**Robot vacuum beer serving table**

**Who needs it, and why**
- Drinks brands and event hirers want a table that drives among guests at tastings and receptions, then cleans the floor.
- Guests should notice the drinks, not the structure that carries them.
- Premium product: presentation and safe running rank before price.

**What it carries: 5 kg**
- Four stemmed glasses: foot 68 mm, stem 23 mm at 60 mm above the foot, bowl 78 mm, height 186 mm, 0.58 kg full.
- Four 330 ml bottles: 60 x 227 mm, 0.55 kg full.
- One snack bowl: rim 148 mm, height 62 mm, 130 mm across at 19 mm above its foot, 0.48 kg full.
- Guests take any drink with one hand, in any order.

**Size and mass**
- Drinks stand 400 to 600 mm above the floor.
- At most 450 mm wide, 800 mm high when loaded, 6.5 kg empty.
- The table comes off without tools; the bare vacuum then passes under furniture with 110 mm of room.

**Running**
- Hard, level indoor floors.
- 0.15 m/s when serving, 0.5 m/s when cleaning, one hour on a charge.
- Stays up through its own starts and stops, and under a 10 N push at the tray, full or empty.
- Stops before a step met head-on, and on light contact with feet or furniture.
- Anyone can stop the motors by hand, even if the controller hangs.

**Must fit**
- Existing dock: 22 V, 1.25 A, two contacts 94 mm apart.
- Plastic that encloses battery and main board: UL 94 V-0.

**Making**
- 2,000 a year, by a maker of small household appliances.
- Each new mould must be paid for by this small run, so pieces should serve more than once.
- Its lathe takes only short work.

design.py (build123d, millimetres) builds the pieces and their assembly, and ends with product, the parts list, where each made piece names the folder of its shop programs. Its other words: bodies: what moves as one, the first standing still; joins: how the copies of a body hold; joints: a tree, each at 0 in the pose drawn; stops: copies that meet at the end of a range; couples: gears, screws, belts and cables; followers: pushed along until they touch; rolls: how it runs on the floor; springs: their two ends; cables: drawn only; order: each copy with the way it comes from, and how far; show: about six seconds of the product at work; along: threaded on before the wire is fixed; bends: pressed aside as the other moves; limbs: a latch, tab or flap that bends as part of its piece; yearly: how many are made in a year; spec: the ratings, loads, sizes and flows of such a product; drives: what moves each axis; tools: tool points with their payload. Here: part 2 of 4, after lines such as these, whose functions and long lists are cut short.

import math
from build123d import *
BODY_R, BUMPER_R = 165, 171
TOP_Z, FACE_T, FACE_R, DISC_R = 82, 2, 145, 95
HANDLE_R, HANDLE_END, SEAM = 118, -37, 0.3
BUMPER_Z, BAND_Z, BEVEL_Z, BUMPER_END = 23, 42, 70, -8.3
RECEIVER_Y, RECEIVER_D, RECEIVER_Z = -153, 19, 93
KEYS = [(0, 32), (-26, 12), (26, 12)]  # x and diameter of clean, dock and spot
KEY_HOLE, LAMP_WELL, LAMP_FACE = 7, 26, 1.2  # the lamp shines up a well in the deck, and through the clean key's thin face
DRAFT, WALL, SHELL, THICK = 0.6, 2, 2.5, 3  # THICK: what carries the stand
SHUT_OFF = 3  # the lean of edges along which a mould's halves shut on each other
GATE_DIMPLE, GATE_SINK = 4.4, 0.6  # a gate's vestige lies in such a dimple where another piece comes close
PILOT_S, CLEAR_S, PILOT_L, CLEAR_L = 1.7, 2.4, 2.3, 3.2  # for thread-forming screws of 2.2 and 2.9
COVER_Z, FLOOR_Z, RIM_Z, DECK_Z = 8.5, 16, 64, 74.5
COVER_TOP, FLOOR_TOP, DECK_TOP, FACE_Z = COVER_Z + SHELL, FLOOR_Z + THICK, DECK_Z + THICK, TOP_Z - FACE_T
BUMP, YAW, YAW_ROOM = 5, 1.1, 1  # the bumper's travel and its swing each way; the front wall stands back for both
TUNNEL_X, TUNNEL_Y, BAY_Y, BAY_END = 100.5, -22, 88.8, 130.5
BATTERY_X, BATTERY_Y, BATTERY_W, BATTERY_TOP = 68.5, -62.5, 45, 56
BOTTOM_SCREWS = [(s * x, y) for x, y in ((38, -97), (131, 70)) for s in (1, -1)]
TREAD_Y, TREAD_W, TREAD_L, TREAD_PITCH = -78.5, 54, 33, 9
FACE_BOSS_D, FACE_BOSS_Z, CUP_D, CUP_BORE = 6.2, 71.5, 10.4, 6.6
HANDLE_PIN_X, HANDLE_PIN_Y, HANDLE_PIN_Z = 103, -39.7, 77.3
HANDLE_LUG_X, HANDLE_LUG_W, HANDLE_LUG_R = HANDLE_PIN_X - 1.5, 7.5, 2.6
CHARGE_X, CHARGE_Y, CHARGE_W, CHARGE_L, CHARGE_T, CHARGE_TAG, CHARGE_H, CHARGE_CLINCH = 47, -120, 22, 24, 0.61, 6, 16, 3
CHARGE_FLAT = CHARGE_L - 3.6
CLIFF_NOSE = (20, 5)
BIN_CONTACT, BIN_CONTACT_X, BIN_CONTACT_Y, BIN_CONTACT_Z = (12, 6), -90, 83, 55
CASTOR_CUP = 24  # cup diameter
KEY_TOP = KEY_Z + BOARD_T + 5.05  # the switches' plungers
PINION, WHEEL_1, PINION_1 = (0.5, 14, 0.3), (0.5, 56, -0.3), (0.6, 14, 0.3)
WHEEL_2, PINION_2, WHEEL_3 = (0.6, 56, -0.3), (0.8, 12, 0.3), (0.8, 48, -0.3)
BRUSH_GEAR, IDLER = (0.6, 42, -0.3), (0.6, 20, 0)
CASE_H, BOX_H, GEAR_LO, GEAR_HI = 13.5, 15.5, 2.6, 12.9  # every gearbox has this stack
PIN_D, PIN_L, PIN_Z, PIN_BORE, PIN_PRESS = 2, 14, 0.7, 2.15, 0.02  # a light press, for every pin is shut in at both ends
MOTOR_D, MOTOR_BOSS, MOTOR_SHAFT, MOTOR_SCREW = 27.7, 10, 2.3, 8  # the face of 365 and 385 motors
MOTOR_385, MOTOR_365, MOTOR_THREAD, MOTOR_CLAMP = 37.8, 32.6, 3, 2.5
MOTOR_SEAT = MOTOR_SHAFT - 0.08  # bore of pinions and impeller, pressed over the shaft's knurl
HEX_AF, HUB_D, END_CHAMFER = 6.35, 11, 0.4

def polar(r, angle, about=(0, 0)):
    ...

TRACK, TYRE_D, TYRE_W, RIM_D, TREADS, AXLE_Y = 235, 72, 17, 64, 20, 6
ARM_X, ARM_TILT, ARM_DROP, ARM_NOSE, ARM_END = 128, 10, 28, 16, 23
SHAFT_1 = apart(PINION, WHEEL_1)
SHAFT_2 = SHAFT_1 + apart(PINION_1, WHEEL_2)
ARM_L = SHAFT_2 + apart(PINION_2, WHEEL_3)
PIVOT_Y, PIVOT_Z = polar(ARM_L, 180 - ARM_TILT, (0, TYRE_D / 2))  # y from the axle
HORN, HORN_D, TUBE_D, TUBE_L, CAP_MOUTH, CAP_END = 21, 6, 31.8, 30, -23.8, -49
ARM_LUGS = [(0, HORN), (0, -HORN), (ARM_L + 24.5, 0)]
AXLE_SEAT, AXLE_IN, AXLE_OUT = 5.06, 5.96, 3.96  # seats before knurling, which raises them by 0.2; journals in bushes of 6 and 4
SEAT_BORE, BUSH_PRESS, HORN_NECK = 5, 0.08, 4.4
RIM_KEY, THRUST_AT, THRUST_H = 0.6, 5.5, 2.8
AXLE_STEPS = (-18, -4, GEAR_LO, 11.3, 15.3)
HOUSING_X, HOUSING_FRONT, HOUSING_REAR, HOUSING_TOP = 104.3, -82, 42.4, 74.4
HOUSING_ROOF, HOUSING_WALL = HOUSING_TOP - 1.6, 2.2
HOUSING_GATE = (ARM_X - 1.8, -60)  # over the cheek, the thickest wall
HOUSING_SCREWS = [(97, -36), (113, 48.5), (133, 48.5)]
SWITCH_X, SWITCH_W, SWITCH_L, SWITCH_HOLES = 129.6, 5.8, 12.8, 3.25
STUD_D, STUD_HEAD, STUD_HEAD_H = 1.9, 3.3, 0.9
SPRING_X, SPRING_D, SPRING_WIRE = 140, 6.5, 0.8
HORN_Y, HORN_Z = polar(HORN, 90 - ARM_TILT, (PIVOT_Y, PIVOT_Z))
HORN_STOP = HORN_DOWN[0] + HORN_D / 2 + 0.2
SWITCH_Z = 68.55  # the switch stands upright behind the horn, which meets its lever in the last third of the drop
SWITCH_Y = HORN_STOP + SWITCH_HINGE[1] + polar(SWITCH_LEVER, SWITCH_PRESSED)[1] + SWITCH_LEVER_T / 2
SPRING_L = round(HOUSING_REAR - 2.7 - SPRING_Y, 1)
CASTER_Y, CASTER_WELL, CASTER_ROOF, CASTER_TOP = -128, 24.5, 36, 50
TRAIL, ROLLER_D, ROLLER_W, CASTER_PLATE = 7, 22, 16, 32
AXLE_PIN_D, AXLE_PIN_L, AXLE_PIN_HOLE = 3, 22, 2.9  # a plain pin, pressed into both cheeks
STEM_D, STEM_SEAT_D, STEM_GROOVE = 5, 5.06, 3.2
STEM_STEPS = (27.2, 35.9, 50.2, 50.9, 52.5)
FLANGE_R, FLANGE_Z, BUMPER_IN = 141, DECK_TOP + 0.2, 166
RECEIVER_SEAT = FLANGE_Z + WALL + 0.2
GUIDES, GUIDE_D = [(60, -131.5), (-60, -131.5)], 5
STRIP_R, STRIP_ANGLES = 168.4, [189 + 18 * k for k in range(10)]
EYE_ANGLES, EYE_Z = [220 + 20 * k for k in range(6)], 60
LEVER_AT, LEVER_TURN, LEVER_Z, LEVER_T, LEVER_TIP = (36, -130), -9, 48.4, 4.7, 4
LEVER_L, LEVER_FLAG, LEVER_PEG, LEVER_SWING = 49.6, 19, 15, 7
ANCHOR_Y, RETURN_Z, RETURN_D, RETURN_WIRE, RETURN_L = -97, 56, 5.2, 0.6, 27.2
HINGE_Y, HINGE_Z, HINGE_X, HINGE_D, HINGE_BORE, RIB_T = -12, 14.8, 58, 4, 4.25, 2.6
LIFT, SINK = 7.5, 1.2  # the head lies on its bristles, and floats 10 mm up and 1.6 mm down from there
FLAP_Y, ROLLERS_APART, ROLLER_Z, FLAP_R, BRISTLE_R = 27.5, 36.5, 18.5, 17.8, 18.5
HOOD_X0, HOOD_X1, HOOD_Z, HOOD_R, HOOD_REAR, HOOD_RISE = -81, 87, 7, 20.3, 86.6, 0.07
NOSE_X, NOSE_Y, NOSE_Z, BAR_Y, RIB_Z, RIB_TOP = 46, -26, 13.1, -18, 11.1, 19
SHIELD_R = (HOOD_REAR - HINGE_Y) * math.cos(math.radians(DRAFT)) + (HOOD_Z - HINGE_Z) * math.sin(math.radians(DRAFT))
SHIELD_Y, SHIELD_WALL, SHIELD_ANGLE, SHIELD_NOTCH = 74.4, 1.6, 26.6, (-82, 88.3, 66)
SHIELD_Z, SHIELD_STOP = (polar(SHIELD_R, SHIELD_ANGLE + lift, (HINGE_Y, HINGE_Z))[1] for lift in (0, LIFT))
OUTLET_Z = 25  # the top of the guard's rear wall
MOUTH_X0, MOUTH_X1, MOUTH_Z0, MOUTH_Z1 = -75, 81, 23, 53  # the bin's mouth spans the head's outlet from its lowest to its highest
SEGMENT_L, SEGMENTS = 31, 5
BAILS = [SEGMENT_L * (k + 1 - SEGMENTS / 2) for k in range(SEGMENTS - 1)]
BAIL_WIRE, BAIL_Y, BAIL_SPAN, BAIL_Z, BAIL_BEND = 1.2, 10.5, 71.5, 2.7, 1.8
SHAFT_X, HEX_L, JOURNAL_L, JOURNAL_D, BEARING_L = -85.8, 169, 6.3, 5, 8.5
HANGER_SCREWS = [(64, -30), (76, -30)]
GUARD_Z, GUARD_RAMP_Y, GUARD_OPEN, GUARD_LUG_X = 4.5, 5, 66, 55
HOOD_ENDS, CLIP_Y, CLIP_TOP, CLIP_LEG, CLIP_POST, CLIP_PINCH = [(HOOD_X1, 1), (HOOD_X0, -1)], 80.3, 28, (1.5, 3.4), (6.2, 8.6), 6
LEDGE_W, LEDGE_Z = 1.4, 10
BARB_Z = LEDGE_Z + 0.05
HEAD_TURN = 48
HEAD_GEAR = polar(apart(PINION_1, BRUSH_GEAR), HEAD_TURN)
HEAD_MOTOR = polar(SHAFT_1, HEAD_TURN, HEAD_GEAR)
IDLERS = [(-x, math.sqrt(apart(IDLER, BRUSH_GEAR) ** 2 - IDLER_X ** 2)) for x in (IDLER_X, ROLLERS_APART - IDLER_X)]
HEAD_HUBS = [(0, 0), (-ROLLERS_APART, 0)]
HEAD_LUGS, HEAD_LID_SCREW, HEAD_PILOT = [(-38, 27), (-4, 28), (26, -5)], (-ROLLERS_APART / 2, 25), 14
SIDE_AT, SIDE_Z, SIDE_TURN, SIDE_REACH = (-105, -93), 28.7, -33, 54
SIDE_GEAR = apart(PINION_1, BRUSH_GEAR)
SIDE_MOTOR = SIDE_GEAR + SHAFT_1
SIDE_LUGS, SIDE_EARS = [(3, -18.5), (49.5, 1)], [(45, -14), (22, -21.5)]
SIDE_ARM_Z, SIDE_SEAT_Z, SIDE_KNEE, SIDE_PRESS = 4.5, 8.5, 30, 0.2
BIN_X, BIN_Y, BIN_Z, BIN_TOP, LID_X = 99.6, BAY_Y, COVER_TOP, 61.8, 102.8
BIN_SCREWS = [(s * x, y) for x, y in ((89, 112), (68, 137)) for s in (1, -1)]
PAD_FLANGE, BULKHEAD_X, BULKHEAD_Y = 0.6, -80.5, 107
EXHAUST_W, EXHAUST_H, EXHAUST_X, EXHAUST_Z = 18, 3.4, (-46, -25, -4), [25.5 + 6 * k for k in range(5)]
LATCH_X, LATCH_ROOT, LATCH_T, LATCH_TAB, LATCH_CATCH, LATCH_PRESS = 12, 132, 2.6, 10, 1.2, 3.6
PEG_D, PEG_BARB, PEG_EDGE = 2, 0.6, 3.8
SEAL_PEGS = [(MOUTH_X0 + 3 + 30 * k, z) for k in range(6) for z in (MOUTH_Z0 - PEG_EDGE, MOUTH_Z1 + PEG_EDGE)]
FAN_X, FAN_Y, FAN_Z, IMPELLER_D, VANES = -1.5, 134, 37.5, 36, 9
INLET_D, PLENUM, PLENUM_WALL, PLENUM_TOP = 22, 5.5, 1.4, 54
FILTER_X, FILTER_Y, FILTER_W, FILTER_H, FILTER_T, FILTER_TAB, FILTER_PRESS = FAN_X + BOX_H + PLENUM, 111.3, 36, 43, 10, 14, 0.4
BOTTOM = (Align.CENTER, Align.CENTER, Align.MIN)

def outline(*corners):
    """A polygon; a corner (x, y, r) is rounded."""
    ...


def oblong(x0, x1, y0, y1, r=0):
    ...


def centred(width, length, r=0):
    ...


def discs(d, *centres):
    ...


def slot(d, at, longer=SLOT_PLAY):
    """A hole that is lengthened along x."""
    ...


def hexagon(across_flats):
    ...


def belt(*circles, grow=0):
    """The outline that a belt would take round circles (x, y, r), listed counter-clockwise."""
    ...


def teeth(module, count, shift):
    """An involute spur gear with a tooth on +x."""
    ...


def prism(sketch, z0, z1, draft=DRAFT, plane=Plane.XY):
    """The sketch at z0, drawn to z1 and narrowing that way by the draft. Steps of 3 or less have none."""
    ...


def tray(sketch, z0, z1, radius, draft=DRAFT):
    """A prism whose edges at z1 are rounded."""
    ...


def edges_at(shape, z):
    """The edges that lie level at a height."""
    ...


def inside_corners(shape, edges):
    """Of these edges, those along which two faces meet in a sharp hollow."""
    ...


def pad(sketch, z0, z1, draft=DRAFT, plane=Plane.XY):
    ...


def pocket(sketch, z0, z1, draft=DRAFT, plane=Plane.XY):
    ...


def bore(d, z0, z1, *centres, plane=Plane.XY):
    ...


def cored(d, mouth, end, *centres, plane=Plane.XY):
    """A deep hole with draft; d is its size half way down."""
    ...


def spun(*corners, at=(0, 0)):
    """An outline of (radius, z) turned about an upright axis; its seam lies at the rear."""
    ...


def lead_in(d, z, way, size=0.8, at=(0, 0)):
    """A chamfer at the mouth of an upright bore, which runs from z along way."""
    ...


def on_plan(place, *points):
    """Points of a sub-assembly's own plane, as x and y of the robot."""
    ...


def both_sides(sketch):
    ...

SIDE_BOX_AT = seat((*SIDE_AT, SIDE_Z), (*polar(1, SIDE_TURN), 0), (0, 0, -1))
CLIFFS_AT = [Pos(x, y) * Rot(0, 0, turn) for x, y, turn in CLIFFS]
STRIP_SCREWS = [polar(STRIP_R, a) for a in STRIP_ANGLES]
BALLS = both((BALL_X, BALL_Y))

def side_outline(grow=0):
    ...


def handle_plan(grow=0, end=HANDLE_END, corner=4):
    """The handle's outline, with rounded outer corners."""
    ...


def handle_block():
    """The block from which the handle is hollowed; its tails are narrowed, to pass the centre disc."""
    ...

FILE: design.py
def handle_lugs():
    """The blocks from which the handle's two lugs are cut."""
    return [prism(oblong(side * HANDLE_LUG_X, side * (HANDLE_LUG_X + HANDLE_LUG_W), HANDLE_PIN_Y - 5, HANDLE_END), DECK_TOP, DECK_Z) for side in (1, -1)]


def make_handle():
    """It swings up on two steel pins and carries the vacuum. While the stand is on, the front pads stick it down and it is no joint"""
    pivot, tail = (HANDLE_PIN_Y, HANDLE_PIN_Z), TOP_Z - HANDLE_PIN_Z
    envelope = (discs(2 * tail, pivot) & oblong(-200, 0, HANDLE_PIN_Z, TOP_Z)) + discs(2 * HANDLE_LUG_R, pivot) + oblong(-200, HANDLE_PIN_Y, HANDLE_PIN_Z - HANDLE_LUG_R, TOP_Z)
    with BuildPart() as handle:
        add(handle_block())
        pocket(handle_plan(-1.8, corner=2) - both_sides(oblong(HANDLE_LUG_X, 200, HANDLE_PIN_Y - 5, 0)), DECK_TOP, FACE_Z)
        pocket(oblong(-40, 40, -DISC_R - 4, 0) + oblong(-HANDLE_LUG_X, HANDLE_LUG_X, HANDLE_PIN_Y - 11, 0), DECK_TOP, FACE_Z)  # open to the fingers, and at the tails
        add(handle_lugs())
        add(prism(envelope, -200, 200, 0, Plane.YZ), mode=Mode.INTERSECT)  # the tails are rounded, to pass the faceplate
        for side in (1, -1):
            bore(PIN_D - PIN_PRESS, side * HANDLE_PIN_X, side * 200, pivot, plane=Plane.YZ)
    return handle.part


def make_keypad():
    """Translucent silicone; the clean key glows with the lamp below it."""
    with BuildPart() as keypad:
        pad(centred(72, 40, 10), DECK_TOP, FACE_Z)
        for x, d in KEYS:
            pocket(discs(d + 3, (x, 0)), DECK_TOP, FACE_Z - 1)  # leaves a web that springs
            add(spun((0, KEY_TOP + 0.5), (2, KEY_TOP + 0.5), (2.2, FACE_Z - 1), (d / 2, FACE_Z - 1), (d / 2, TOP_Z + 0.3, 0.6), (0, TOP_Z + 0.3), at=(x, 0)))
        pocket(discs(LAMP_WELL) - discs(8), FACE_Z - 1, TOP_Z + 0.3 - LAMP_FACE)
    return keypad.part


COVER_AT = (0, BUMP / 2)


def cover_dish(inset):
    """The bottom cover's outside, or with an inset its inside; it bulges under the side brush's gears."""
    z = COVER_Z + inset
    dish = spun((0, z), (149 - inset / 3, z, 8), (161.5 - 1.5 * inset, FLOOR_Z - 0.8 + inset / 6), (161.6 - 1.5 * inset, FLOOR_Z), (0, FLOOR_Z), at=COVER_AT)
    hub, gear = on_plan(SIDE_BOX_AT, (0, 0), (SIDE_GEAR, 0))
    return dish + prism(belt((*hub, 19.7), (*gear, 22.6), grow=-inset), FLOOR_Z, z, 15)


def cover_cuts():
    """The openings for head, bin, wheels, castors and cliff sensors."""
    wide = TUNNEL_X + 0.2
    with BuildSketch() as cuts:
        add(oblong(-wide, wide, TUNNEL_Y, 200, 2))
        add(discs(CASTOR_CUP + 1.2, *BALLS))
        for side in (1, -1):
            add(oblong(side * 107, side * (ARM_X + BOX_H + 2.5), AXLE_Y - 58, AXLE_Y + 34, 4))
        add(discs(2 * CASTER_WELL, (0, CASTER_Y)))
        for place in CLIFFS_AT:
            add(place * centred(CLIFF_NOSE[0] + 1, CLIFF_NOSE[1] + 2.4, 1))
    return prism(cuts.sketch, COVER_Z - 1, FLOOR_Z + 1, -SHUT_OFF)


def make_bottom_cover():
    with BuildSketch() as tread:  # a sunk field with diamonds
        add(centred(TREAD_W, TREAD_L, 6))
        with GridLocations(TREAD_PITCH, TREAD_PITCH, 5, 3):
            RegularPolygon(TREAD_PITCH / 2 - 1, 4, mode=Mode.SUBTRACT)
        with GridLocations(TREAD_PITCH, TREAD_PITCH, 4, 2):
            RegularPolygon(TREAD_PITCH / 2 - 1, 4, mode=Mode.SUBTRACT)
    with BuildPart() as cover:
        add(cover_dish(0))
        add(cover_dish(SHELL), mode=Mode.SUBTRACT)
        add(cover_cuts(), mode=Mode.SUBTRACT)
        add(prism(discs(CUP_D, *BOTTOM_SCREWS), COVER_TOP, FLOOR_Z) & cover_dish(1))  # cups for the screws' heads
        pocket(discs(CUP_BORE, *BOTTOM_SCREWS), COVER_Z, FLOOR_Z - WALL)
        bore(CLEAR_L, COVER_Z, FLOOR_Z, *BOTTOM_SCREWS)
        for x in (-54, -18, 18, 54):  # the battery lies on these
            pad(Pos(x, BATTERY_Y) * centred(1.4, BATTERY_W - 4), COVER_TOP, BATTERY_TOP - 44)
        bore(HUB_D + 1, COVER_Z, FLOOR_Z, SIDE_AT)
        pocket(Pos(0, TREAD_Y) * tread.sketch, COVER_Z, COVER_Z + 0.5)
        for side in (1, -1):
            pocket(Pos(side * CHARGE_X, CHARGE_Y) * centred(CHARGE_W - 2, CHARGE_L - 5, 1), COVER_Z, COVER_TOP)
    return cover.part


CLINCH_Z = FLOOR_TOP + 0.1 - COVER_TOP
CLINCH_L = CLINCH_Z - CHARGE_T + 0.75 * math.pi * CHARGE_T + CHARGE_CLINCH  # the front tag's height before it is clinched


def make_charging_plate(clinched=True):
    """A flat contact with a tag bent up at each end. The front tag is clinched over the chassis floor, the rear one takes the lead."""
    inner, outer, half = CHARGE_T, 2 * CHARGE_T, CHARGE_L / 2
    tip = outer + CHARGE_CLINCH - half
    front = ([(CHARGE_T - half, CLINCH_Z, inner), (tip, CLINCH_Z), (tip, CLINCH_Z + CHARGE_T), (-half, CLINCH_Z + CHARGE_T, outer)] if clinched else
             [(CHARGE_T - half, CLINCH_L), (-half, CLINCH_L)])
    with BuildPart() as plate:
        side = outline((-half, 0, outer), (half, 0, outer), (half, CHARGE_H), (half - CHARGE_T, CHARGE_H), (half - CHARGE_T, CHARGE_T, inner), (CHARGE_T - half, CHARGE_T, inner), *front)
        pad(side, -CHARGE_TAG / 2, CHARGE_TAG / 2, 0, Plane.YZ)
        pad(centred(CHARGE_W, CHARGE_FLAT, 1), 0, CHARGE_T)
    return plate.part


# ======================================================================== bumper

def front_half():
    """What lies before the bumper's ends; they lean forward"""
    return prism(oblong(-200, 200, -200, BUMPER_END), BUMPER_Z, TOP_Z + 4, SHUT_OFF)


def bumper_room():
    return spun((0, BUMPER_Z), (BUMPER_R - 2.2, BUMPER_Z), (BUMPER_R - 2.4, BAND_Z - 2), (BUMPER_IN, BAND_Z - 2), (BUMPER_IN - 0.3, BEVEL_Z - 0.7, 2), (156.5, FLANGE_Z, 3), (0, FLANGE_Z))


def eye_holes():
    """Openings behind the window, all drawn toward the front."""
    return [prism(Pos(x, EYE_Z) * centred(7, 5, 1), 10 - y, -8 - y, 1, Plane.XZ) for x, y in (polar(BUMPER_IN + 1, a) for a in EYE_ANGLES)]


def make_bumper():
    top = FLANGE_Z + WALL
    with BuildPart() as bumper:
        add(spun((FLANGE_R, BUMPER_Z), (BUMPER_R, BUMPER_Z), (BUMPER_R - 0.3, BAND_Z), (BUMPER_IN + 2, BAND_Z), (BUMPER_IN + 1.7, BEVEL_Z + 0.6), (157.5, top, 5), (FLANGE_R, top)))
        pad(discs(RECEIVER_D + 1.7, (0, RECEIVER_Y)), BEVEL_Z + 2, RECEIVER_SEAT)  # the receiver's seat
        add(bumper_room(), mode=Mode.SUBTRACT)
        add(front_half(), mode=Mode.INTERSECT)
        bore(12, FLANGE_Z - 3, RECEIVER_SEAT, (0, RECEIVER_Y))
        pad(discs(GUIDE_D, *GUIDES), FLANGE_Z, DECK_Z - 0.5)
        pocket(discs(2, *GUIDES), DECK_Z - 0.5, FLANGE_Z)
        pad(discs(4.4, *STRIP_SCREWS), BAND_Z - 2, BUMPER_Z)
        cored(PILOT_S, BUMPER_Z, BUMPER_Z + 10, *STRIP_SCREWS)
        add(eye_holes(), mode=Mode.SUBTRACT)
    return bumper.part


def window_room():
    return spun((0, BAND_Z), (BUMPER_IN + 2, BAND_Z), (BUMPER_IN + 1.7, BEVEL_Z + 0.6), (0, BEVEL_Z + 0.6))


def make_bumper_window():
    with BuildPart() as window:
        add(spun((160, BAND_Z), (BUMPER_R - 0.7, BAND_Z), (BUMPER_R - 1.1, BEVEL_Z - 1), (BUMPER_IN + 2.3, BEVEL_Z + 0.4), (160, BEVEL_Z + 0.4)))
        add(window_room(), mode=Mode.SUBTRACT)
        add(front_half(), mode=Mode.INTERSECT)
    return window.part


def make_bumper_strip():
    with BuildPart() as strip:
        add(spun((BUMPER_IN, BUMPER_Z), (BUMPER_R, BUMPER_Z), (BUMPER_R - 0.3, BUMPER_Z - 1.6), (BUMPER_IN + 1.6, 17.5), (BUMPER_IN + 0.2, 17.5)))
        add(prism(oblong(-200, 200, -200, BUMPER_END), BUMPER_Z, COVER_Z, 1), mode=Mode.INTERSECT)
        for angle in STRIP_ANGLES:  # notches for the screws' heads
            pocket(Rot(0, 0, angle) * oblong(160, 175, -2.6, 2.6), 17, BUMPER_Z - WALL, 1)
        bore(CLEAR_S, 17, BUMPER_Z, *STRIP_SCREWS)
    return strip.part


def make_receiver_dome():
    """An infrared-clear cap; the cone inside turns light from all round down onto the receiver."""
    r, h = RECEIVER_D / 2, RECEIVER_Z - RECEIVER_SEAT
    with BuildPart() as dome:
        add(spun((r - 1.8, 0), (r, 0), (r - 0.3, h - 3), (r - 1.5, h - 2.8), (r - 1.7, h, 0.8), (0, h), (0, h - 4), (r - 3.4, h - 2), (r - 3.3, h - 4.4), (r - 2, h - 4.8)))
    return dome.part


def make_bumper_lever():
    with BuildPart() as lever:
        pad(belt((-LEVER_FLAG - 1, 0, 2.8), (0, 0, 3.4)) + belt((0, 0, 3.4), (LEVER_L, 0, 2.5)) + discs(2 * LEVER_TIP, (LEVER_L, 0)) + discs(9.4), 0, WALL)
        pad(discs(9.4), WALL, LEVER_T)
        pad(oblong(4, LEVER_L, -0.8, 0.8), WALL, LEVER_T - 0.5)
        bore(5.6, 0, LEVER_T)
        pad(discs(3.2, (-LEVER_PEG, 0)), WALL, RETURN_Z + 3 - LEVER_Z)
        pad(Pos(-LEVER_FLAG, 0) * centred(1.5, 2), 0, -6.5)  # the flag leaves the light beam at half the travel
    return lever.part


def coil(outer, wire, length):
    with BuildPart() as spring:
        Cylinder(outer / 2, length, align=BOTTOM)
        Hole(outer / 2 - wire)
    return spring.part


def make_return_spring():
    return coil(RETURN_D, RETURN_WIRE, RETURN_L)


# ======================================================================== gears and their cases

def make_pinion():
    with BuildPart() as pinion:
        pad(teeth(*PINION), 0, 5, 0)
        bore(MOTOR_SEAT, 0, 5)
        lead_in(MOTOR_SEAT, 0, 1, 0.5)
    return pinion.part


def pin_bore():
    bore(PIN_BORE, GEAR_LO, GEAR_HI)
    lead_in(PIN_BORE, GEAR_LO, 1, 0.6)


def make_first_gear():
    step = GEAR_LO + 3.5
    with BuildPart() as gear:
        pad(teeth(*WHEEL_1), GEAR_LO, step, 0)
        pocket(discs(23) - discs(11), step, step - 1.5)
        pad(teeth(*PINION_1), step, GEAR_HI, 0)
        pin_bore()
    return gear.part


def make_second_gear():
    step = GEAR_HI - 4
    with BuildPart() as gear:
        pad(teeth(*WHEEL_2), step, GEAR_HI, 0)
        pocket(discs(28) - discs(8), GEAR_HI, GEAR_HI - 1.8)
        pad(teeth(*PINION_2), GEAR_LO, step, 0)
        pin_bore()
    return gear.part


def make_axle_gear():
    top = GEAR_LO + 5.8
    with BuildPart() as gear:
        pad(teeth(*WHEEL_3), GEAR_LO, top, 0)
        pocket(discs(32), top, GEAR_LO + 2.4, 1)
        pad(discs(10), GEAR_LO + 2.4, AXLE_STEPS[3])
        bore(SEAT_BORE, GEAR_LO, AXLE_STEPS[3])
        lead_in(SEAT_BORE, GEAR_LO, 1)
    return gear.part


def make_brush_gear():
    """Drives a roller or the side brush by its hexagon socket."""
    top = GEAR_LO + 6
    with BuildPart() as gear:
        pad(teeth(*BRUSH_GEAR), GEAR_LO, top, 0)
        pocket(discs(19.4), top, GEAR_LO + 2, 1)
        pad(discs(HUB_D), GEAR_LO + 2, 7)
        pad(discs(HUB_D), GEAR_LO, -1.5)
        pad(discs(4.3), 7, GEAR_HI)
        pad(discs(3), GEAR_HI, BOX_H - 0.2)
        chamfer(gear.edges().group_by(Axis.Z)[-1], END_CHAMFER)
        pocket(hexagon(HEX_AF + 0.25), -1.5, 5)
        lead_in(HEX_AF, -1.5, 1, 1)
        bore(PILOT_S, 5, GEAR_HI - 0.8)
    return gear.part


def make_idler():
    with BuildPart() as gear:
        pad(teeth(*IDLER), GEAR_LO, GEAR_LO + 6, 0)
        pad(discs(5), GEAR_LO + 6, GEAR_HI)
        pin_bore()
        pocket(discs(7.6) - discs(5), GEAR_LO, GEAR_LO + 3)
    return gear.part


def case_wall(plan):
    """The floor and wall of a gear case; plan(grow) is its inside outline."""
    pad(plan(WALL), 0, CASE_H, 1)
    add(tray(plan(0.2), CASE_H, WALL, WALL / 2, 1), mode=Mode.SUBTRACT)


def motor_seat(at, turn):
    """Pads under the screws' heads keep their tips clear of the rotor."""
    screws = [polar(MOTOR_SCREW, turn + a, at) for a in (90, -90)]
    pad(discs(5.4, *screws), WALL, MOTOR_CLAMP)
    bore(MOTOR_BOSS + 0.1, 0, WALL, at)
    bore(2.8, 0, MOTOR_CLAMP, *screws)


def slot_mouth(d, at, z, size=0.7):
    """The lead-in of a slot that runs up from z."""
    with BuildPart() as mouth:
        loft([Pos(0, 0, z) * slot(d + size, at), Pos(0, 0, z + size) * slot(d, at)])
    return mouth.part


def pin_seats(pins, lid=False, slotted=()):
    """Thrust bosses with blind holes: the gear pins are pressed into the case, and slip into the lid. Slotted pins are held across their row only."""
    face, way, d = (GEAR_HI + 0.1, 1, PIN_D + 0.04) if lid else (GEAR_LO - 0.1, -1, PIN_D - PIN_PRESS)
    pad(discs(5, *pins, *slotted), CASE_H if lid else WALL, face)
    for at in slotted:
        pocket(slot(d, at), face, PIN_Z + PIN_L + 0.1)
        add(slot_mouth(d, at, face), mode=Mode.SUBTRACT)
    bore(d, PIN_Z, PIN_Z + PIN_L + 0.1, *pins)
    for at in pins:
        lead_in(d, face, way, 0.7 if lid else 0.3, at)


def spigot(plan, free):
    """A tapered rim on a lid, which finds the case's wall before the pins find their holes; it is broken off where gears and posts need room."""
    add(prism(plan(0.1), CASE_H, CASE_H - 4, 10) & prism(plan(1) - plan(-1.3) - free, CASE_H, CASE_H - 2.6))


def lug_posts(lugs, hole):
    pad(discs(HORN_D + 0.4, *lugs), 0, CASE_H, 1)
    cored(hole, CASE_H, 0, *lugs)


# ======================================================================== wheel module

def arm_plan(grow):
    return belt((0, 0, ARM_NOSE - WALL), (ARM_L, 0, ARM_END - WALL), grow=grow)


def arm_ears(r):
    return belt((0, -HORN, r), (0, HORN, r)) + belt((ARM_L, 0, r), (*ARM_LUGS[2], r))


def arm_top(y):
    """The height of the arm's upper side at y from the axle."""
    normal = polar(1, 90 - ARM_TILT + math.degrees(math.asin((ARM_END - ARM_NOSE) / ARM_L)))
    return PIVOT_Z + (ARM_NOSE - normal[0] * (y - PIVOT_Y)) / normal[1]


def make_wheel_arm():
    """The gear case is the suspension arm; it pivots on the tube round its motor. Left and right are alike."""
    with BuildPart() as arm:
        case_wall(arm_plan)
        pad(arm_ears(2.6), 0, WALL)
        lug_posts(ARM_LUGS, PILOT_S)
        pocket(discs(HORN_D + 1, *ARM_LUGS[:2]) - discs(HORN_NECK, *ARM_LUGS[:2]), CASE_H, CASE_H - 3)  # a neck for the spring's hook
        pad(discs(TUBE_D) - discs(MOTOR_D + 0.2), 0, -TUBE_L, 0.5)
        fillet(edges_at(arm.part, 0).sort_by_distance((0, 0, 0))[0], WALL / 2)  # it follows the motor's rounded edge
        chamfer(arm.faces().sort_by(Axis.Z)[0].edges(), 0.5)
        motor_seat((0, 0), 0)
        pin_seats([(SHAFT_1, 0), (SHAFT_2, 0)])
        pad(discs(14.4, (ARM_L, 0)), 0, -3.6)
        pad(discs(14.4, (ARM_L, 0)), WALL, GEAR_LO - 0.2)
        bore(10 - BUSH_PRESS, -4, GEAR_LO, (ARM_L, 0))  # seat of the 6 x 10 bush, which lies between wheel and gear
        lead_in(10 - BUSH_PRESS, -3.6, 1, at=(ARM_L, 0))
    return arm.part


def make_arm_lid():
    with BuildPart() as lid:
        pad(arm_plan(WALL - 0.2) + arm_ears(HORN_D / 2), CASE_H, BOX_H)
        spigot(arm_plan, oblong(SHAFT_1 - 8, ARM_L - 6, -30, 30))
        pin_seats([(SHAFT_1, 0), (SHAFT_2, 0)], lid=True)
        pad(discs(11.6, (ARM_L, 0)), CASE_H, BOX_H - 4)
        pad(discs(11.6, (ARM_L, 0)), BOX_H, BOX_H + 1.5)
        bore(8 - BUSH_PRESS, 0, BOX_H, (ARM_L, 0))  # blind seat of the 4 x 8 bush
        lead_in(8 - BUSH_PRESS, BOX_H - 4, 1, 0.6, (ARM_L, 0))
        pad(discs(10, (THRUST_AT, 0)) - discs(6.4, (THRUST_AT, 0)), BOX_H, BOX_H + THRUST_H)  # takes side loads to a rib of the chassis
        bore(CLEAR_S, CASE_H, BOX_H, *ARM_LUGS)
    return lid.part


def make_encoder_cap():
    """A rubber boot, stretched over the arm's tube, that keeps dust from the encoder."""
    floor = CAP_END + 1.5
    tube, mouth = (TUBE_D + 2 * z * math.tan(math.radians(0.5)) for z in (floor, CAP_MOUTH))
    with BuildPart() as cap:
        pad(discs(tube + 4), CAP_END, CAP_MOUTH, 1)
        pocket(discs(mouth - 0.8), CAP_MOUTH, floor, 0.5)
        pocket(Pos(0, 9) * centred(9, 5, 2), CAP_END, floor)
    return cap.part


def make_axle():
    z = AXLE_STEPS
    with BuildPart() as axle:
        for d, z0, z1 in zip((AXLE_SEAT, AXLE_IN, AXLE_SEAT, AXLE_OUT), z, z[1:]):
            pad(discs(d), z0, z1, 0)
        ends = axle.edges().filter_by(GeomType.CIRCLE).group_by(Axis.Z)
        chamfer(ends[0] + ends[-1], END_CHAMFER)
    return axle.part


def rim_keys(draft):
    """Staggered keys from both sides to the middle: they drive the tyre and keep it from walking off."""
    keys = []
    for row, z in enumerate((-TYRE_W / 2, TYRE_W / 2)):
        with BuildSketch() as ring:
            with PolarLocations(RIM_D / 2 + RIM_KEY - 1, TREADS // 2, ARM_TILT + row * 3 * 180 / TREADS):
                Rectangle(2.3, 4.5)
        keys.append(prism(ring.sketch, 0, z, draft))
    return keys


def make_wheel():
    """Its web is on the inboard side; z = 0 is the middle of the tread."""
    half, hub_top = TYRE_W / 2, ARM_X - TRACK / 2 + AXLE_STEPS[1]
    web = WALL - half
    with BuildPart() as wheel:
        for z in (-half, half):
            pad(discs(RIM_D + 0.3), 0, z, 1)
        add(rim_keys(0.5))
        pocket(discs(RIM_D - 3.8), half, web, 1)
        pad(discs(10.4), web, hub_top)
        for k in range(3):
            pad(Rot(0, 0, 60 * k) * centred(RIM_D - 3, 1.4), web, hub_top - 1)
        bore(SEAT_BORE, -half, hub_top)
        lead_in(SEAT_BORE, hub_top, -1)
    return wheel.part


def make_tyre():
    """Two staggered rows of blocks on a band."""
    half, band = TYRE_W / 2, TYRE_D - 4
    with BuildPart() as tyre:
        pad(discs(band), -half, half, 0)
        for row, z in enumerate((-half, half)):
            with BuildSketch():
                with PolarLocations(TYRE_D / 2 - 1, TREADS, ARM_TILT + row * 180 / TREADS):
                    Rectangle(4, 7.5)
                Circle(TYRE_D / 2, mode=Mode.INTERSECT)
            extrude(amount=z)
        bore(RIM_D - 0.5, -half, half)  # 1 % under the rim; fitted, its radius grows by 0.3
        add(rim_keys(0), mode=Mode.SUBTRACT)
    return tyre.part


def housing_room():
    return tray(oblong(HOUSING_X + HOUSING_WALL, 170, -100, HOUSING_REAR - HOUSING_WALL, 2), FLOOR_Z - 3, HOUSING_ROOF, HOUSING_WALL / 2, 0.5)


def housing_bore():
    return prism(discs(TUBE_D + 0.3, (PIVOT_Y, PIVOT_Z)), ARM_X, HOUSING_X - 2, 0.5, Plane.YZ)


HOUSING_WIRE_AT = (-30, 68)


def make_left_housing(staked=True):
    """A box that is open below and outboard; y is measured from the axle. Two studs are heat-staked over the drop switch."""
    roof, outer, ear = HOUSING_ROOF, ARM_X + BOX_H, FLOOR_Z - WALL
    wall = SWITCH_X + 0.07
    with BuildPart() as housing:
        pad(oblong(HOUSING_X, outer, HOUSING_FRONT, HOUSING_REAR), FLOOR_Z, HOUSING_TOP, 0.5)
        pad(oblong(HOUSING_X, outer, HOUSING_FRONT, HOUSING_REAR + 11.5) + oblong(92, HOUSING_X + 1, -41.5, -30.5, 1), ear, FLOOR_Z)
        add(housing_room(), mode=Mode.SUBTRACT)
        pocket(oblong(wall, 170, -100, SWITCH_Y + 8), roof, HOUSING_TOP)
        pocket(Pos(TRACK / 2, 0) * centred(TYRE_W + 2, 26, 2), roof, HOUSING_TOP)  # the tyre's crown runs in this window
        # front wall and outer cheek, which hang from the roof and take the wheel's side load
        pad(outline((HOUSING_X + 1.5, -81.3), (ARM_X, -81.3), (ARM_X, -38), (ARM_X - 3.6, -38), (ARM_X - 3.6, -77.9), (HOUSING_X + 1.5, -77.9)), roof, 27, 0.5)
        pocket(outline((-50, 26), (-36, 26), (-36, 41)), ARM_X - 5, ARM_X + 1, 0, Plane.YZ)  # the tyre passes here
        add(housing_bore(), mode=Mode.SUBTRACT)
        # the arm's upper stop with its rib, and the wall that stops the horn and carries the drop switch
        pad(oblong(ARM_X - 0.4, 135, 0.2, 2.8), roof, arm_top(1.5))
        pad(oblong(ARM_X - 0.4, wall, -21, 1), roof, arm_top(-21) + 1)
        pad(oblong(ARM_X - 1, wall, HORN_STOP - 0.1, SWITCH_Y + 4), roof, arm_top(HORN_STOP) + 0.5)
        studs, proud = [(SWITCH_Y, SWITCH_Z + dz) for dz in (-SWITCH_HOLES, SWITCH_HOLES)], SWITCH_X + SWITCH_W
        pad(discs(STUD_D, *studs), SWITCH_X - 1, proud + (0 if staked else STUD_HEAD_H * (STUD_HEAD / STUD_D) ** 2), 0, Plane.YZ)
        if staked:
            pad(discs(STUD_HEAD, *studs), proud, proud + STUD_HEAD_H, 0, Plane.YZ)
        pocket(oblong(HOUSING_REAR - 4, HOUSING_REAR + 1, HORN_Z - 0.8, HORN_Z + 0.8), SPRING_X - 0.6, outer + 1, 0, Plane.YZ)  # the spring's hook
        bore(4, HOUSING_X - 1, HOUSING_X + 4, HOUSING_WIRE_AT, plane=Plane.YZ)
        bore(CLEAR_L, ear, FLOOR_Z, *HOUSING_SCREWS)
        bore(GATE_DIMPLE, HOUSING_TOP - GATE_SINK, HOUSING_TOP, HOUSING_GATE)
    return housing.part


def make_right_housing(staked=True):
    with BuildPart() as housing:
        add(make_left_housing(staked))
        mirror(about=Plane.YZ, mode=Mode.REPLACE)
    return housing.part


def make_wheel_spring():
    return coil(SPRING_D, SPRING_WIRE, SPRING_L)


# ======================================================================== caster

def make_caster_fork():
    plate, cheek = CASTER_PLATE, ROLLER_W / 2 + 0.3
    with BuildPart() as fork:
        pad(discs(45), plate, plate + WALL)
        pad(discs(45) - discs(40.6), plate, 14.5, 1)  # skirt
        for side in (1, -1):
            pad(oblong(side * cheek, side * (cheek + 2.6), -12, 14), plate, 14.5)
            pad(oblong(side * (cheek + 0.2), side * (cheek + 2.4), TRAIL - 5, TRAIL + 5), 14.5, 6.5)
        pad(discs(9.4), plate, STEM_STEPS[0] - WALL)
        pad(discs(9.4), plate + WALL, STEM_STEPS[1])
        bore(SEAT_BORE, STEM_STEPS[0], CASTER_ROOF)
        lead_in(SEAT_BORE, STEM_STEPS[1], -1)
        bore(AXLE_PIN_HOLE, -12, 12, (TRAIL, ROLLER_D / 2), plane=Plane.YZ)
    return fork.part


def make_caster_roller():
    r, half = ROLLER_D / 2, ROLLER_W / 2
    with BuildPart() as roller:
        add(spun((1.6, -half), (3.4, -half), (3.6, -1), (r - 3.1, -1), (r - 2.9, -half), (r - 1.2, -half), (r, -1.2), (r, 1.2), (r - 1.2, half), (r - 2.9, half), (r - 3.1, 1), (3.6, 1), (3.4, half), (1.6, half)))
    return roller.part


def make_caster_stem():
    z = STEM_STEPS
    with BuildPart() as stem:
        for d, z0, z1 in zip((STEM_SEAT_D, STEM_D, STEM_GROOVE, STEM_D), z, z[1:]):
            pad(discs(d), z0, z1, 0)
        ends = stem.edges().filter_by(GeomType.CIRCLE).group_by(Axis.Z)
        chamfer(ends[0] + ends[-1], END_CHAMFER)
    return stem.part


# ======================================================================== cleaning head

def hood_section(r, rear):
    """The hood's outside or inside, seen from its end: an arc round the flap roller, and a roof that rises to the bin."""
    start, top = polar(r, 174, (FLAP_Y, ROLLER_Z)), (FLAP_Y, ROLLER_Z + r)
    with BuildSketch() as section:
        with BuildLine():
            ThreePointArc(top, polar(r, 130, (FLAP_Y, ROLLER_Z)), start)
            Polyline(start, (start[0] - 1, HOOD_Z), (rear, HOOD_Z), (rear, top[1] + (rear - FLAP_Y) * HOOD_RISE), top)
        make_face()
    return prism(section.sketch, HOOD_X0, HOOD_X1 + 1, 0, Plane.YZ)


def before_shield(inset=0):
    """What lies in front of the head's rear face: an arc about the hinge, which runs out below into a drafted flat."""
    on = lambda angle: polar(SHIELD_R - inset, angle, (HINGE_Y, HINGE_Z))
    foot = polar(SHIELD_R, DRAFT - 90, on(DRAFT))
    with BuildSketch() as section:
        with BuildLine():
            ThreePointArc(on(DRAFT), on(20), on(40))
            Polyline(on(40), (NOSE_Y - 10, on(40)[1]), (NOSE_Y - 10, foot[1]), foot, on(DRAFT))
        make_face()
    return prism(section.sketch, -TUNNEL_X, TUNNEL_X, 0, Plane.YZ)

def outlet(play=0):
    """The way from the hood into the bin, which the guard's rear wall shuts below."""
    return prism(oblong(MOUTH_X0 - play, MOUTH_X1 + play, 0, 120), HOOD_Z, 50, SHUT_OFF)


def hood_room():
    """It narrows between two leaning jambs to the width of the bin's mouth, and cores out the shield's foot."""
    wide = prism(oblong(HOOD_X0 + WALL, HOOD_X1 - WALL + 0.1, -30, 100), HOOD_Z, 50, 0.5) & before_shield(WALL)
    hollow = prism(oblong(HOOD_X0 + WALL + 1, HOOD_X1 - WALL - 1, SHIELD_Y + SHIELD_WALL, 100), ROLLER_Z + HOOD_R, SHIELD_Z - 7) & before_shield(SHIELD_WALL)
    room = (hood_section(HOOD_R - WALL, 100) & wide).solid()
    ends = room.faces().sort_by(Axis.X)
    corners = [edge for end in (ends[0], ends[-1]) for edge in end.edges() if edge not in edges_at(room, HOOD_Z)]
    return room.fillet(WALL / 2, corners) + (hood_section(HOOD_R - WALL, 110) & outlet(0.3)) + hollow


def bearing_notches():
    return [prism(oblong(HOOD_X1 - 5, HOOD_X1 + 5, FLAP_Y - x - 5.1, FLAP_Y - x + 5.1), ROLLER_Z + 5.1, HOOD_Z, -SHUT_OFF) for x, y in HEAD_HUBS]


def in_head(points):
    """Points of the head's gear case, as y and z of the robot."""
    return [(FLAP_Y - x, ROLLER_Z + y) for x, y in points]


def frame_brackets(grow=0, draft=DRAFT):
    """The blocks from which the hinge ribs with their noses and cross bar, and the gear case's front boss, are cut."""
    (y, z), = in_head(HEAD_LUGS[2:])
    grown = lambda x0, x1, y0, y1: oblong(x0 - grow, x1 + grow, y0 - grow, y1 + grow)
    ribs = both_sides(grown(HINGE_X, HINGE_X + RIB_T, BAR_Y, 9.5) + grown(NOSE_X, HINGE_X + RIB_T, NOSE_Y, BAR_Y)) + grown(-HINGE_X, HINGE_X, BAR_Y - WALL, BAR_Y)
    return [prism(ribs, HOOD_Z, RIB_TOP, draft), prism(grown(HOOD_X0 - 1, HOOD_X0 + 9, y - 2.2, 9.5), HOOD_Z, z + 2.2, draft)]


BRACKET_FOOT = [(NOSE_Y - 3, NOSE_Z), (HINGE_Y - 3.9, NOSE_Z), (HINGE_Y - 1.4, RIB_Z), (GUARD_RAMP_Y + 0.8, RIB_Z), (GUARD_RAMP_Y + 1, HOOD_Z)]  # their underside


def make_head_frame():
    sink = math.radians(SINK)
    nose_top = HINGE_Z + (FLOOR_Z - HINGE_Z - (HINGE_Y - NOSE_Y) * math.sin(sink)) / math.cos(sink)
    envelope = prism(oblong(-95, HOOD_X1, -30, 100), HOOD_Z, RIM_Z, 0.5) & before_shield()
    bracket_side = outline(*BRACKET_FOOT, (12, HOOD_Z), (12, RIB_TOP), (BAR_Y - WALL + 0.2, RIB_TOP), (BAR_Y - WALL, nose_top), (NOSE_Y - 3, nose_top))
    with BuildPart() as frame:
        add(hood_section(HOOD_R, 100) & envelope)
        # the shield carries the seal's face on above the hood, and its edge is the upper stop
        add(prism(oblong(HOOD_X0 + 0.5, 100, SHIELD_Y, 100), ROLLER_Z + HOOD_R + WALL, SHIELD_Z) & envelope)
        fillet(inside_corners(frame.part, frame.edges().filter_by(Axis.X)), WALL / 2)
        for block in frame_brackets():  # the noses under the chassis floor are the lower stop
            add(block & prism(bracket_side, -100, 100, 0, Plane.YZ))
        for y, z in in_head(HEAD_LUGS[:2]):  # bosses of the gear case
            pad(oblong(HOOD_X0 - 1, HOOD_X0 + 9, y - 2.2, y + 2.2), z - 9, z + 2.2)
        add(hood_room(), mode=Mode.SUBTRACT)
        add(bearing_notches(), mode=Mode.SUBTRACT)
        split(bisect_by=Plane.YZ.offset(HOOD_X0))
        for x, way in HOOD_ENDS:  # ledges for the guard's clips
            pad(oblong(x - way, x + way * LEDGE_W, CLIP_Y - 0.3, HOOD_REAR - 0.2), HOOD_Z, LEDGE_Z)
        bore(HEAD_PILOT + 0.2, HOOD_X0, HOOD_X0 + 3, *in_head(HEAD_HUBS), plane=Plane.YZ)
        bore(PILOT_S, HOOD_X0, HOOD_X0 + 7.8, *in_head(HEAD_LUGS), plane=Plane.YZ)
        bore(HINGE_BORE, -HINGE_X - 3, HINGE_X + 3, (HINGE_Y, HINGE_Z), plane=Plane.YZ)
    return frame.part


def head_plan(grow):
    return belt((*HEAD_LUGS[2], 1.5), (*HEAD_MOTOR, 12), (*HEAD_LUGS[0], 1.5), (*HEAD_HUBS[1], 13.7), (*HEAD_HUBS[0], 13.7), grow=grow)


def make_head_case():
    with BuildPart() as case:
        case_wall(head_plan)
        lug_posts(HEAD_LUGS, CLEAR_S + 0.1)
        lug_posts([HEAD_LID_SCREW], PILOT_S)
        motor_seat(HEAD_MOTOR, HEAD_TURN)
        pin_seats([HEAD_GEAR, *IDLERS])
        pad(discs(HUB_D + 3, *HEAD_HUBS), WALL, GEAR_LO - 0.1)
        for at in HEAD_HUBS:  # pilots in the hood's end
            add(spun((0, 0), (HEAD_PILOT / 2, 0), (HEAD_PILOT / 2, -1), (HEAD_PILOT / 2 - 0.4, -1.5), (0, -1.5), at=at))
            lead_in(HUB_D + 0.2, GEAR_LO - 0.1, -1, 0.6, at)
        bore(HUB_D + 0.2, -2, GEAR_LO, *HEAD_HUBS)
    return case.part


def make_head_lid():
    with BuildPart() as lid:
        pad(head_plan(WALL - 0.2), CASE_H, BOX_H)
        spigot(head_plan, discs(HORN_D + 2, *HEAD_LUGS, HEAD_LID_SCREW) + discs(30, HEAD_GEAR))
        pin_seats(IDLERS[:1], lid=True, slotted=[HEAD_GEAR, IDLERS[1]])
        pad(discs(6, *HEAD_HUBS), CASE_H, GEAR_HI + 0.1)
        bore(3.2, 0, BOX_H, *HEAD_HUBS)
        for at in HEAD_HUBS:
            lead_in(3.2, GEAR_HI + 0.1, 1, 0.5, at)
        bore(CLEAR_S, CASE_H, BOX_H, *HEAD_LUGS, HEAD_LID_SCREW)
    return lid.part


def make_head_hanger():
    """Its pin is the hinge of head and guard. It is flat, so that it serves both sides; z = 0 is the pin's axis."""
    half, inner = FLOOR_Z - HINGE_Z, HINGE_X + RIB_T + 0.3
    x1, y = HANGER_SCREWS[1]
    with BuildPart() as hanger:
        pad(outline((inner, y - 4.5, 1), (x1 + 4.5, y - 4.5, 2), (x1 + 4.5, y + 4.5, 2), (inner + 8, HINGE_Y + 3.5, 2), (inner, HINGE_Y + 3.5)), -half, half)
        pad(discs(HINGE_D, (HINGE_Y, 0)), GUARD_LUG_X - 0.5, inner + 3, 0, Plane.YZ)
        chamfer(hanger.faces().sort_by(Axis.X)[0].edges(), 0.4)
        bore(CLEAR_L, -half, half, *HANGER_SCREWS)
    return hanger.part


def make_roller_shaft():
    with BuildPart() as shaft:
        pad(hexagon(HEX_AF), 0, HEX_L, 0)
        pad(discs(JOURNAL_D), HEX_L, HEX_L + JOURNAL_L, 0)
        chamfer(shaft.edges().group_by(Axis.Z)[-1], END_CHAMFER)
    return shaft.part


def make_flap_segment():
    """The flaps stop short of its ends, to pass the bails."""
    with BuildPart() as segment:
        pad(discs(13), 0, SEGMENT_L, 0)
        for k in range(3):
            pad(Rot(0, 0, 60 * k) * centred(2 * FLAP_R - 0.1, 1.6), 1.5, SEGMENT_L - 1.5, 0)
        pocket(hexagon(HEX_AF - 0.35), 0, SEGMENT_L, 0)
    return segment.part


def make_bristle_sleeve():
    """Four spiral rows of tufts."""
    count = 4 * SEGMENTS
    pitch = SEGMENTS * SEGMENT_L / count
    with BuildPart() as sleeve:
        Cylinder(7, count * pitch, align=BOTTOM)
        with Locations(*[Pos(0, 0, (k + 0.5) * pitch) * Rot(0, 0, 90 * row + 9 * k) * Rot(0, 90, 0) * Pos(0, 0, 6) for k in range(count) for row in range(4)]):
            Cone(1.4, 2.5, BRISTLE_R - 6.2, align=BOTTOM)
        pocket(hexagon(HEX_AF - 0.04), 0, count * pitch, 0)
    return sleeve.part


def make_roller_bearing():
    with BuildPart() as block:
        pad(centred(10, 10, 2), 0, BEARING_L)
        bore(JOURNAL_D + 0.2, 0, JOURNAL_L + 0.2)
        chamfer(block.edges().filter_by(GeomType.CIRCLE).filter_by(lambda e: e.is_closed).sort_by(Axis.Z)[0], 0.3)
    return block.part


BEARING_X = SHAFT_X + HEX_L + 0.2


def under_guard():
    """What lies below the guard's ramp and its hinge lugs."""
    side = outline((GUARD_RAMP_Y, GUARD_Z), (HINGE_Y + 0.5, COVER_Z - 0.1), (HINGE_Y - 5, NOSE_Z), (-200, NOSE_Z), (-200, GUARD_Z))
    return prism(side, -200, 200, 0, Plane.YZ)


def clip_side(x, way, *corners):
    """An outline of (distance out from the hood's end, z), drawn across a clip's width."""
    section = outline(*[(x + way * u, z) for u, z in corners])
    return prism(section, -CLIP_Y, -HOOD_REAR, 0, Plane.XZ)


def clip_blocks():
    """The blocks from which the guard's clips are cut; they taper, for the mould shuts on their edges."""
    block = lambda x0, x1, draft: prism(oblong(x0, x1, CLIP_Y, HOOD_REAR - 0.3), GUARD_Z, CLIP_TOP, draft)
    return [block(x - way, x + way * CLIP_POST[1], 0.5) & block(x - way, x + way * 2 * CLIP_POST[1], SHUT_OFF) for x, way in HOOD_ENDS]


def make_brush_guard():
    """It hinges on the hangers' pins, and its front is a ramp that starts level with the bottom cover.
    Each clip is an inverted U whose inner leg hooks squarely over a ledge of the hood; pinched, it lets go."""
    half, back = SEGMENTS * SEGMENT_L / 2 + 1, BEARING_X + BEARING_L + 0.2
    lip = HINGE_Z - (HINGE_Z - NOSE_Z) / math.cos(math.radians(GUARD_OPEN))  # swung open, this edge stops under the hinge ribs
    ramp = prism(oblong(HOOD_X0 + 0.2, HOOD_X1 + CLIP_POST[1], HINGE_Y, GUARD_RAMP_Y + 1), GUARD_Z, RIB_Z)
    lugs = prism(both_sides(oblong(GUARD_LUG_X, HINGE_X - 0.2, HINGE_Y - 4.2, 0)), GUARD_Z, RIB_TOP)
    ramp_side = outline((HINGE_Y - 1, GUARD_Z), (GUARD_RAMP_Y, GUARD_Z), (GUARD_RAMP_Y, HOOD_Z), (HINGE_Y, lip), (HINGE_Y - 1, lip))
    lug_side = outline((HINGE_Y - 5, HOOD_Z), (0, HOOD_Z), (HINGE_Y + 3, RIB_TOP, 3), (HINGE_Y - 2, RIB_TOP, 2), (HINGE_Y - 5, HINGE_Z + 1))
    (leg0, leg1), (post0, post1), barb = CLIP_LEG, CLIP_POST, BARB_Z
    clip = [(leg0 + 0.1, GUARD_Z), (leg1, GUARD_Z), (leg1 + 0.25, CLIP_TOP - WALL), (post0 - 0.25, CLIP_TOP - WALL), (post0, GUARD_Z), (post1 + 1, GUARD_Z), (post1 + 1, CLIP_TOP),
            (leg0 + 0.2, CLIP_TOP), (leg0, barb + 3.5), (0.2, barb + 0.6), (0.2, barb), (leg0, barb)]
    with BuildPart() as guard:
        pad(oblong(HOOD_X0 + 0.2, HOOD_X1 + post1, GUARD_RAMP_Y, HOOD_REAR), GUARD_Z, HOOD_Z)
        for block, side in ((ramp, ramp_side), (lugs, lug_side)):
            add((block & prism(side, -100, 100, 0, Plane.YZ)) - under_guard())
        pocket(oblong(-half, half, BAIL_Y + 2.5, BAIL_Y + BAIL_SPAN - 2.5, 2), GUARD_Z, HOOD_Z)
        for (x, way), block in zip(HOOD_ENDS, clip_blocks()):
            pocket(oblong(x - way * 2.5, x + way * 12, CLIP_Y - 0.5, 100), GUARD_Z, HOOD_Z)  # room for a fingertip
            pad(oblong(x - way * 2, x + way * post1, CLIP_Y - 4, CLIP_Y - 0.5) + oblong(x + way * post0, x + way * post1, CLIP_Y - 1, HOOD_REAR - 0.3), GUARD_Z, HOOD_Z)
            pad(oblong(x + way * 0.3, x + way * post1, CLIP_Y - 2.7, CLIP_Y - 0.5) + oblong(x + way * post0, x + way * post1, CLIP_Y - 1, CLIP_Y + 1), HOOD_Z, LEDGE_Z)
            add(block & clip_side(x, way, *clip))
        add(prism(oblong(-100, 100, HOOD_REAR - 2.4, 100), HOOD_Z, OUTLET_Z) & outlet() & before_shield())  # the wall over which dirt flies into the bin
        pocket(outline((HOOD_REAR - 1.5, OUTLET_Z), (HOOD_REAR, OUTLET_Z - 2), (HOOD_REAR, OUTLET_Z)), MOUTH_X0, MOUTH_X1, 0, Plane.YZ)  # leads the seal's lip on as the guard shuts
        for y, z in in_head(HEAD_HUBS):  # seats and backs of the roller bearings
            pad(oblong(HOOD_X1 - 2, HOOD_X1, y - 3.5, y + 3.5), HOOD_Z, ROLLER_Z - 5)
            pad(oblong(back, back + 1.8, y - 5, y + 5), HOOD_Z, ROLLER_Z + 3)
        bore(HINGE_BORE, -HINGE_X, HINGE_X, (HINGE_Y, HINGE_Z), plane=Plane.YZ)
        bore(BAIL_WIRE + 0.1, GUARD_Z, HOOD_Z, *[(x, y) for x in BAILS for y in (BAIL_Y, BAIL_Y + BAIL_SPAN)])
    return guard.part


def make_bail(clinched=True):
    """Its legs pass through the guard and are clinched over like a staple's."""
    top = HOOD_Z + (0 if clinched else math.pi * BAIL_BEND)
    with BuildPart() as bail:
        with BuildLine(Plane.YZ) as path:
            FilletPolyline((0, top), (0, BAIL_Z), (BAIL_SPAN, BAIL_Z), (BAIL_SPAN, top), radius=BAIL_BEND)
        with BuildSketch(Plane.XY.offset(top)):
            Circle(BAIL_WIRE / 2)
        sweep(path=path.line)
        if clinched:
            revolve(discs(BAIL_WIRE, (0, 0), (0, BAIL_SPAN)).moved(Pos(0, 0, top)).faces(), Axis((BAIL_BEND, 0, top), (0, 1, 0)), 180)
    return bail.part


# ======================================================================== side brush

def make_side_case():
    with BuildPart() as case:
        case_wall(side_outline)
        lug_posts(SIDE_LUGS, PILOT_S)
        motor_seat((SIDE_MOTOR, 0), 0)
        pin_seats([(SIDE_GEAR, 0)])
        pad(discs(6), WALL, GEAR_LO - 0.1)
        bore(3.2, 0, GEAR_LO)
        lead_in(3.2, GEAR_LO - 0.1, -1, 0.5)
    return case.part


def make_side_lid():
    """Its ears are screwed to the chassis from below."""
    ears = [belt((x - 4, y / 2, 6), (x, y, 3.4)) for x, y in SIDE_EARS]
    with BuildPart() as lid:
        pad(side_outline(WALL - 0.2) + discs(HORN_D, *SIDE_LUGS) + ears, CASE_H, BOX_H)
        pad(discs(6.4, *SIDE_EARS), CASE_H, SIDE_Z - FLOOR_Z)
        bore(CLEAR_S, SIDE_Z - FLOOR_Z, BOX_H, *SIDE_EARS)
        spigot(side_outline, oblong(-20, 7, -20, 20) + discs(HORN_D + 2, SIDE_LUGS[1]))
        pin_seats([(SIDE_GEAR, 0)], lid=True)
        pad(discs(HUB_D + 3), CASE_H, GEAR_HI + 0.1)
        bore(HUB_D + 0.2, 0, BOX_H)
        lead_in(HUB_D + 0.2, GEAR_HI + 0.1, 1, 0.6)
        bore(CLEAR_S, CASE_H, BOX_H, *SIDE_LUGS)
    return lid.part


def under_fingers():
    """The cone that the fingers' undersides lie on: their tips are drawn a little into the floor."""
    fall = (SIDE_ARM_Z + SIDE_PRESS) / (SIDE_REACH - SIDE_KNEE)
    return [(SIDE_KNEE, SIDE_ARM_Z), (SIDE_REACH + 2, -SIDE_PRESS - 2 * fall)]


def make_side_brush():
    hub_end, top = SIDE_Z - BOX_H - 1.5, SIDE_ARM_Z + WALL
    knee, tip = under_fingers()
    with BuildSketch() as arms:
        with PolarLocations(0, 3):
            add(belt((0, 0, 3), (SIDE_KNEE - 3, 0, 2.4)))
            for fan in (-8, 0, 8):
                add(Pos(SIDE_KNEE - 5, 0) * Rot(0, 0, fan) * oblong(0, SIDE_REACH - SIDE_KNEE + 5, -0.7, 0.7))
    with BuildPart() as brush:
        pad(arms.sketch, -WALL, top, 0)
        add(spun((0, SIDE_ARM_Z), knee, tip, (tip[0], tip[1] + 1.2), (SIDE_KNEE, top), (0, top)), mode=Mode.INTERSECT)
        add(spun((0, SIDE_ARM_Z), (12, SIDE_ARM_Z), (12, top), (10.5, 8), (5, 8), (4.9, hub_end), (0, hub_end)))
        pad(hexagon(HEX_AF + 0.05), hub_end, hub_end + 6.3)
        pocket(discs(5.4), SIDE_ARM_Z, SIDE_SEAT_Z)
        pocket(discs(19) - discs(9.6), SIDE_ARM_Z, SIDE_ARM_Z + 1.5)
        bore(CLEAR_S, SIDE_ARM_Z, 20)
    return brush.part


# ======================================================================== bin and fan

def bin_body(inset):
    """The bin's outside, or with an inset its room. Its rear continues the robot's skin."""
    z = BIN_Z + inset
    skin = spun((0, z), (153 - inset / 2, z, 6 - inset), (163.9 - inset, 21 + inset / 2, 6 - inset), (164.4 - inset, BIN_TOP), (0, BIN_TOP))
    return skin & prism(oblong(inset - BIN_X, BIN_X - inset, BIN_Y + inset, 200, 0 if inset == SHELL else 3.5 - inset), BIN_TOP, BIN_Z - 1)


def mouth_plan(grow=0):
    return oblong(MOUTH_X0 - grow, MOUTH_X1 + grow, MOUTH_Z0 - grow, MOUTH_Z1 + grow, 3 + grow)


def bin_mouth():
    """The mouth, above a dam; the contacts' window; and the holes for the seal's pegs."""
    windows = (mouth_plan(), Pos(BIN_CONTACT_X, BIN_CONTACT_Z) * centred(*BIN_CONTACT), discs(PEG_D, *SEAL_PEGS))
    return [solid for window in windows for solid in prism(window, -BIN_Y + 6, -BIN_Y - SHELL - 0.6, 0, Plane.XZ).solids()]


def bin_exhausts():
    inside = lambda x: math.sqrt(160 ** 2 - (abs(x) + EXHAUST_W / 2) ** 2)
    return [prism(Pos(x, z) * centred(EXHAUST_W, EXHAUST_H, 1), -175, -inside(x), plane=Plane.XZ) for x in EXHAUST_X for z in EXHAUST_Z]


def latch_notch():
    return prism(oblong(-LATCH_X - 1, LATCH_X + 1, 158, 170), BIN_TOP - 3, BIN_TOP + 1, -SHUT_OFF)


def make_bin():
    floor, plate, motor = BIN_Z + SHELL, FAN_X + BOX_H, FAN_Y - MOTOR_D / 2 - 2
    with BuildPart() as tub:
        add(bin_body(0))
        add(bin_body(SHELL), mode=Mode.SUBTRACT)
        # the bulkhead that parts the fan's clean air, its contacts and its lead from the dust; it keeps close to motor and scroll
        clean = lambda t: outline((-BODY_R, 170), (-BODY_R, BIN_Y), (BULKHEAD_X + t, BIN_Y), (BULKHEAD_X + t, 98 - 0.4 * t, 4 - t), (-61 + 0.4 * t, motor - t, 4 - t),
                                  (FAN_X - 2 - t, motor - t, 4 - t), (FAN_X - 2 - t, BULKHEAD_Y + 2 - t, 1.6 + t), (plate + 0.1 + t, BULKHEAD_Y + 2 - t), (plate + 0.1 + t, 170))
        add(prism(clean(2.4) - clean(0) - oblong(0, 50, FILTER_Y - 0.1, 180), floor, BIN_TOP, 0.5) & bin_body(1))
        # all inside corners are rounded, but those in which the fan's inlet plate stands
        fillet(inside_corners(tub.part, tub.edges().filter_by(lambda edge: not plate - 1 < edge.center().X < FILTER_X)), SHELL / 2)
        # upright guides, down which the filter slides; they press its frame onto the fan's inlet, and hold the inlet plate
        back, front, rear = FILTER_X + FILTER_T - FILTER_PRESS, FILTER_Y - 0.1, FILTER_Y + FILTER_W + 0.1
        guides = (oblong(plate + 1, back + WALL, front - WALL, front) + oblong(back, back + WALL, front, front + 3) + oblong(back, back + WALL, rear - 3, 170)
                  + oblong(back - 4, back, rear, rear + WALL) + oblong(plate + 0.1, plate + 0.1 + WALL, rear, 170))
        add(prism(guides, floor, PLENUM_TOP - 4, 0.5) & bin_body(1))
        for x in (FAN_X - 2.1, FAN_X - 28):  # cradles of the fan's motor
            add(prism(oblong(x, x + 2, FAN_Y - 12, FAN_Y + 12), floor, FAN_Z - 7) - prism(discs(MOTOR_D + 0.2, (FAN_Y, FAN_Z)), x - 1, x + 3, 0, Plane.YZ))
        fillet(inside_corners(tub.part, edges_at(tub.part, floor).filter_by(Axis.Y).filter_by(lambda edge: edge.length > 20)), WALL / 2)
        add(prism(discs(7.6, *BIN_SCREWS), floor, BIN_TOP - 2.5) & bin_body(1))
        pocket(discs(4.4, *BIN_SCREWS), BIN_Z, 48)
        cored(PILOT_S, BIN_TOP - 2.5, 50, *BIN_SCREWS)
        add([*bin_mouth(), *bin_exhausts(), latch_notch()], mode=Mode.SUBTRACT)
    return tub.part
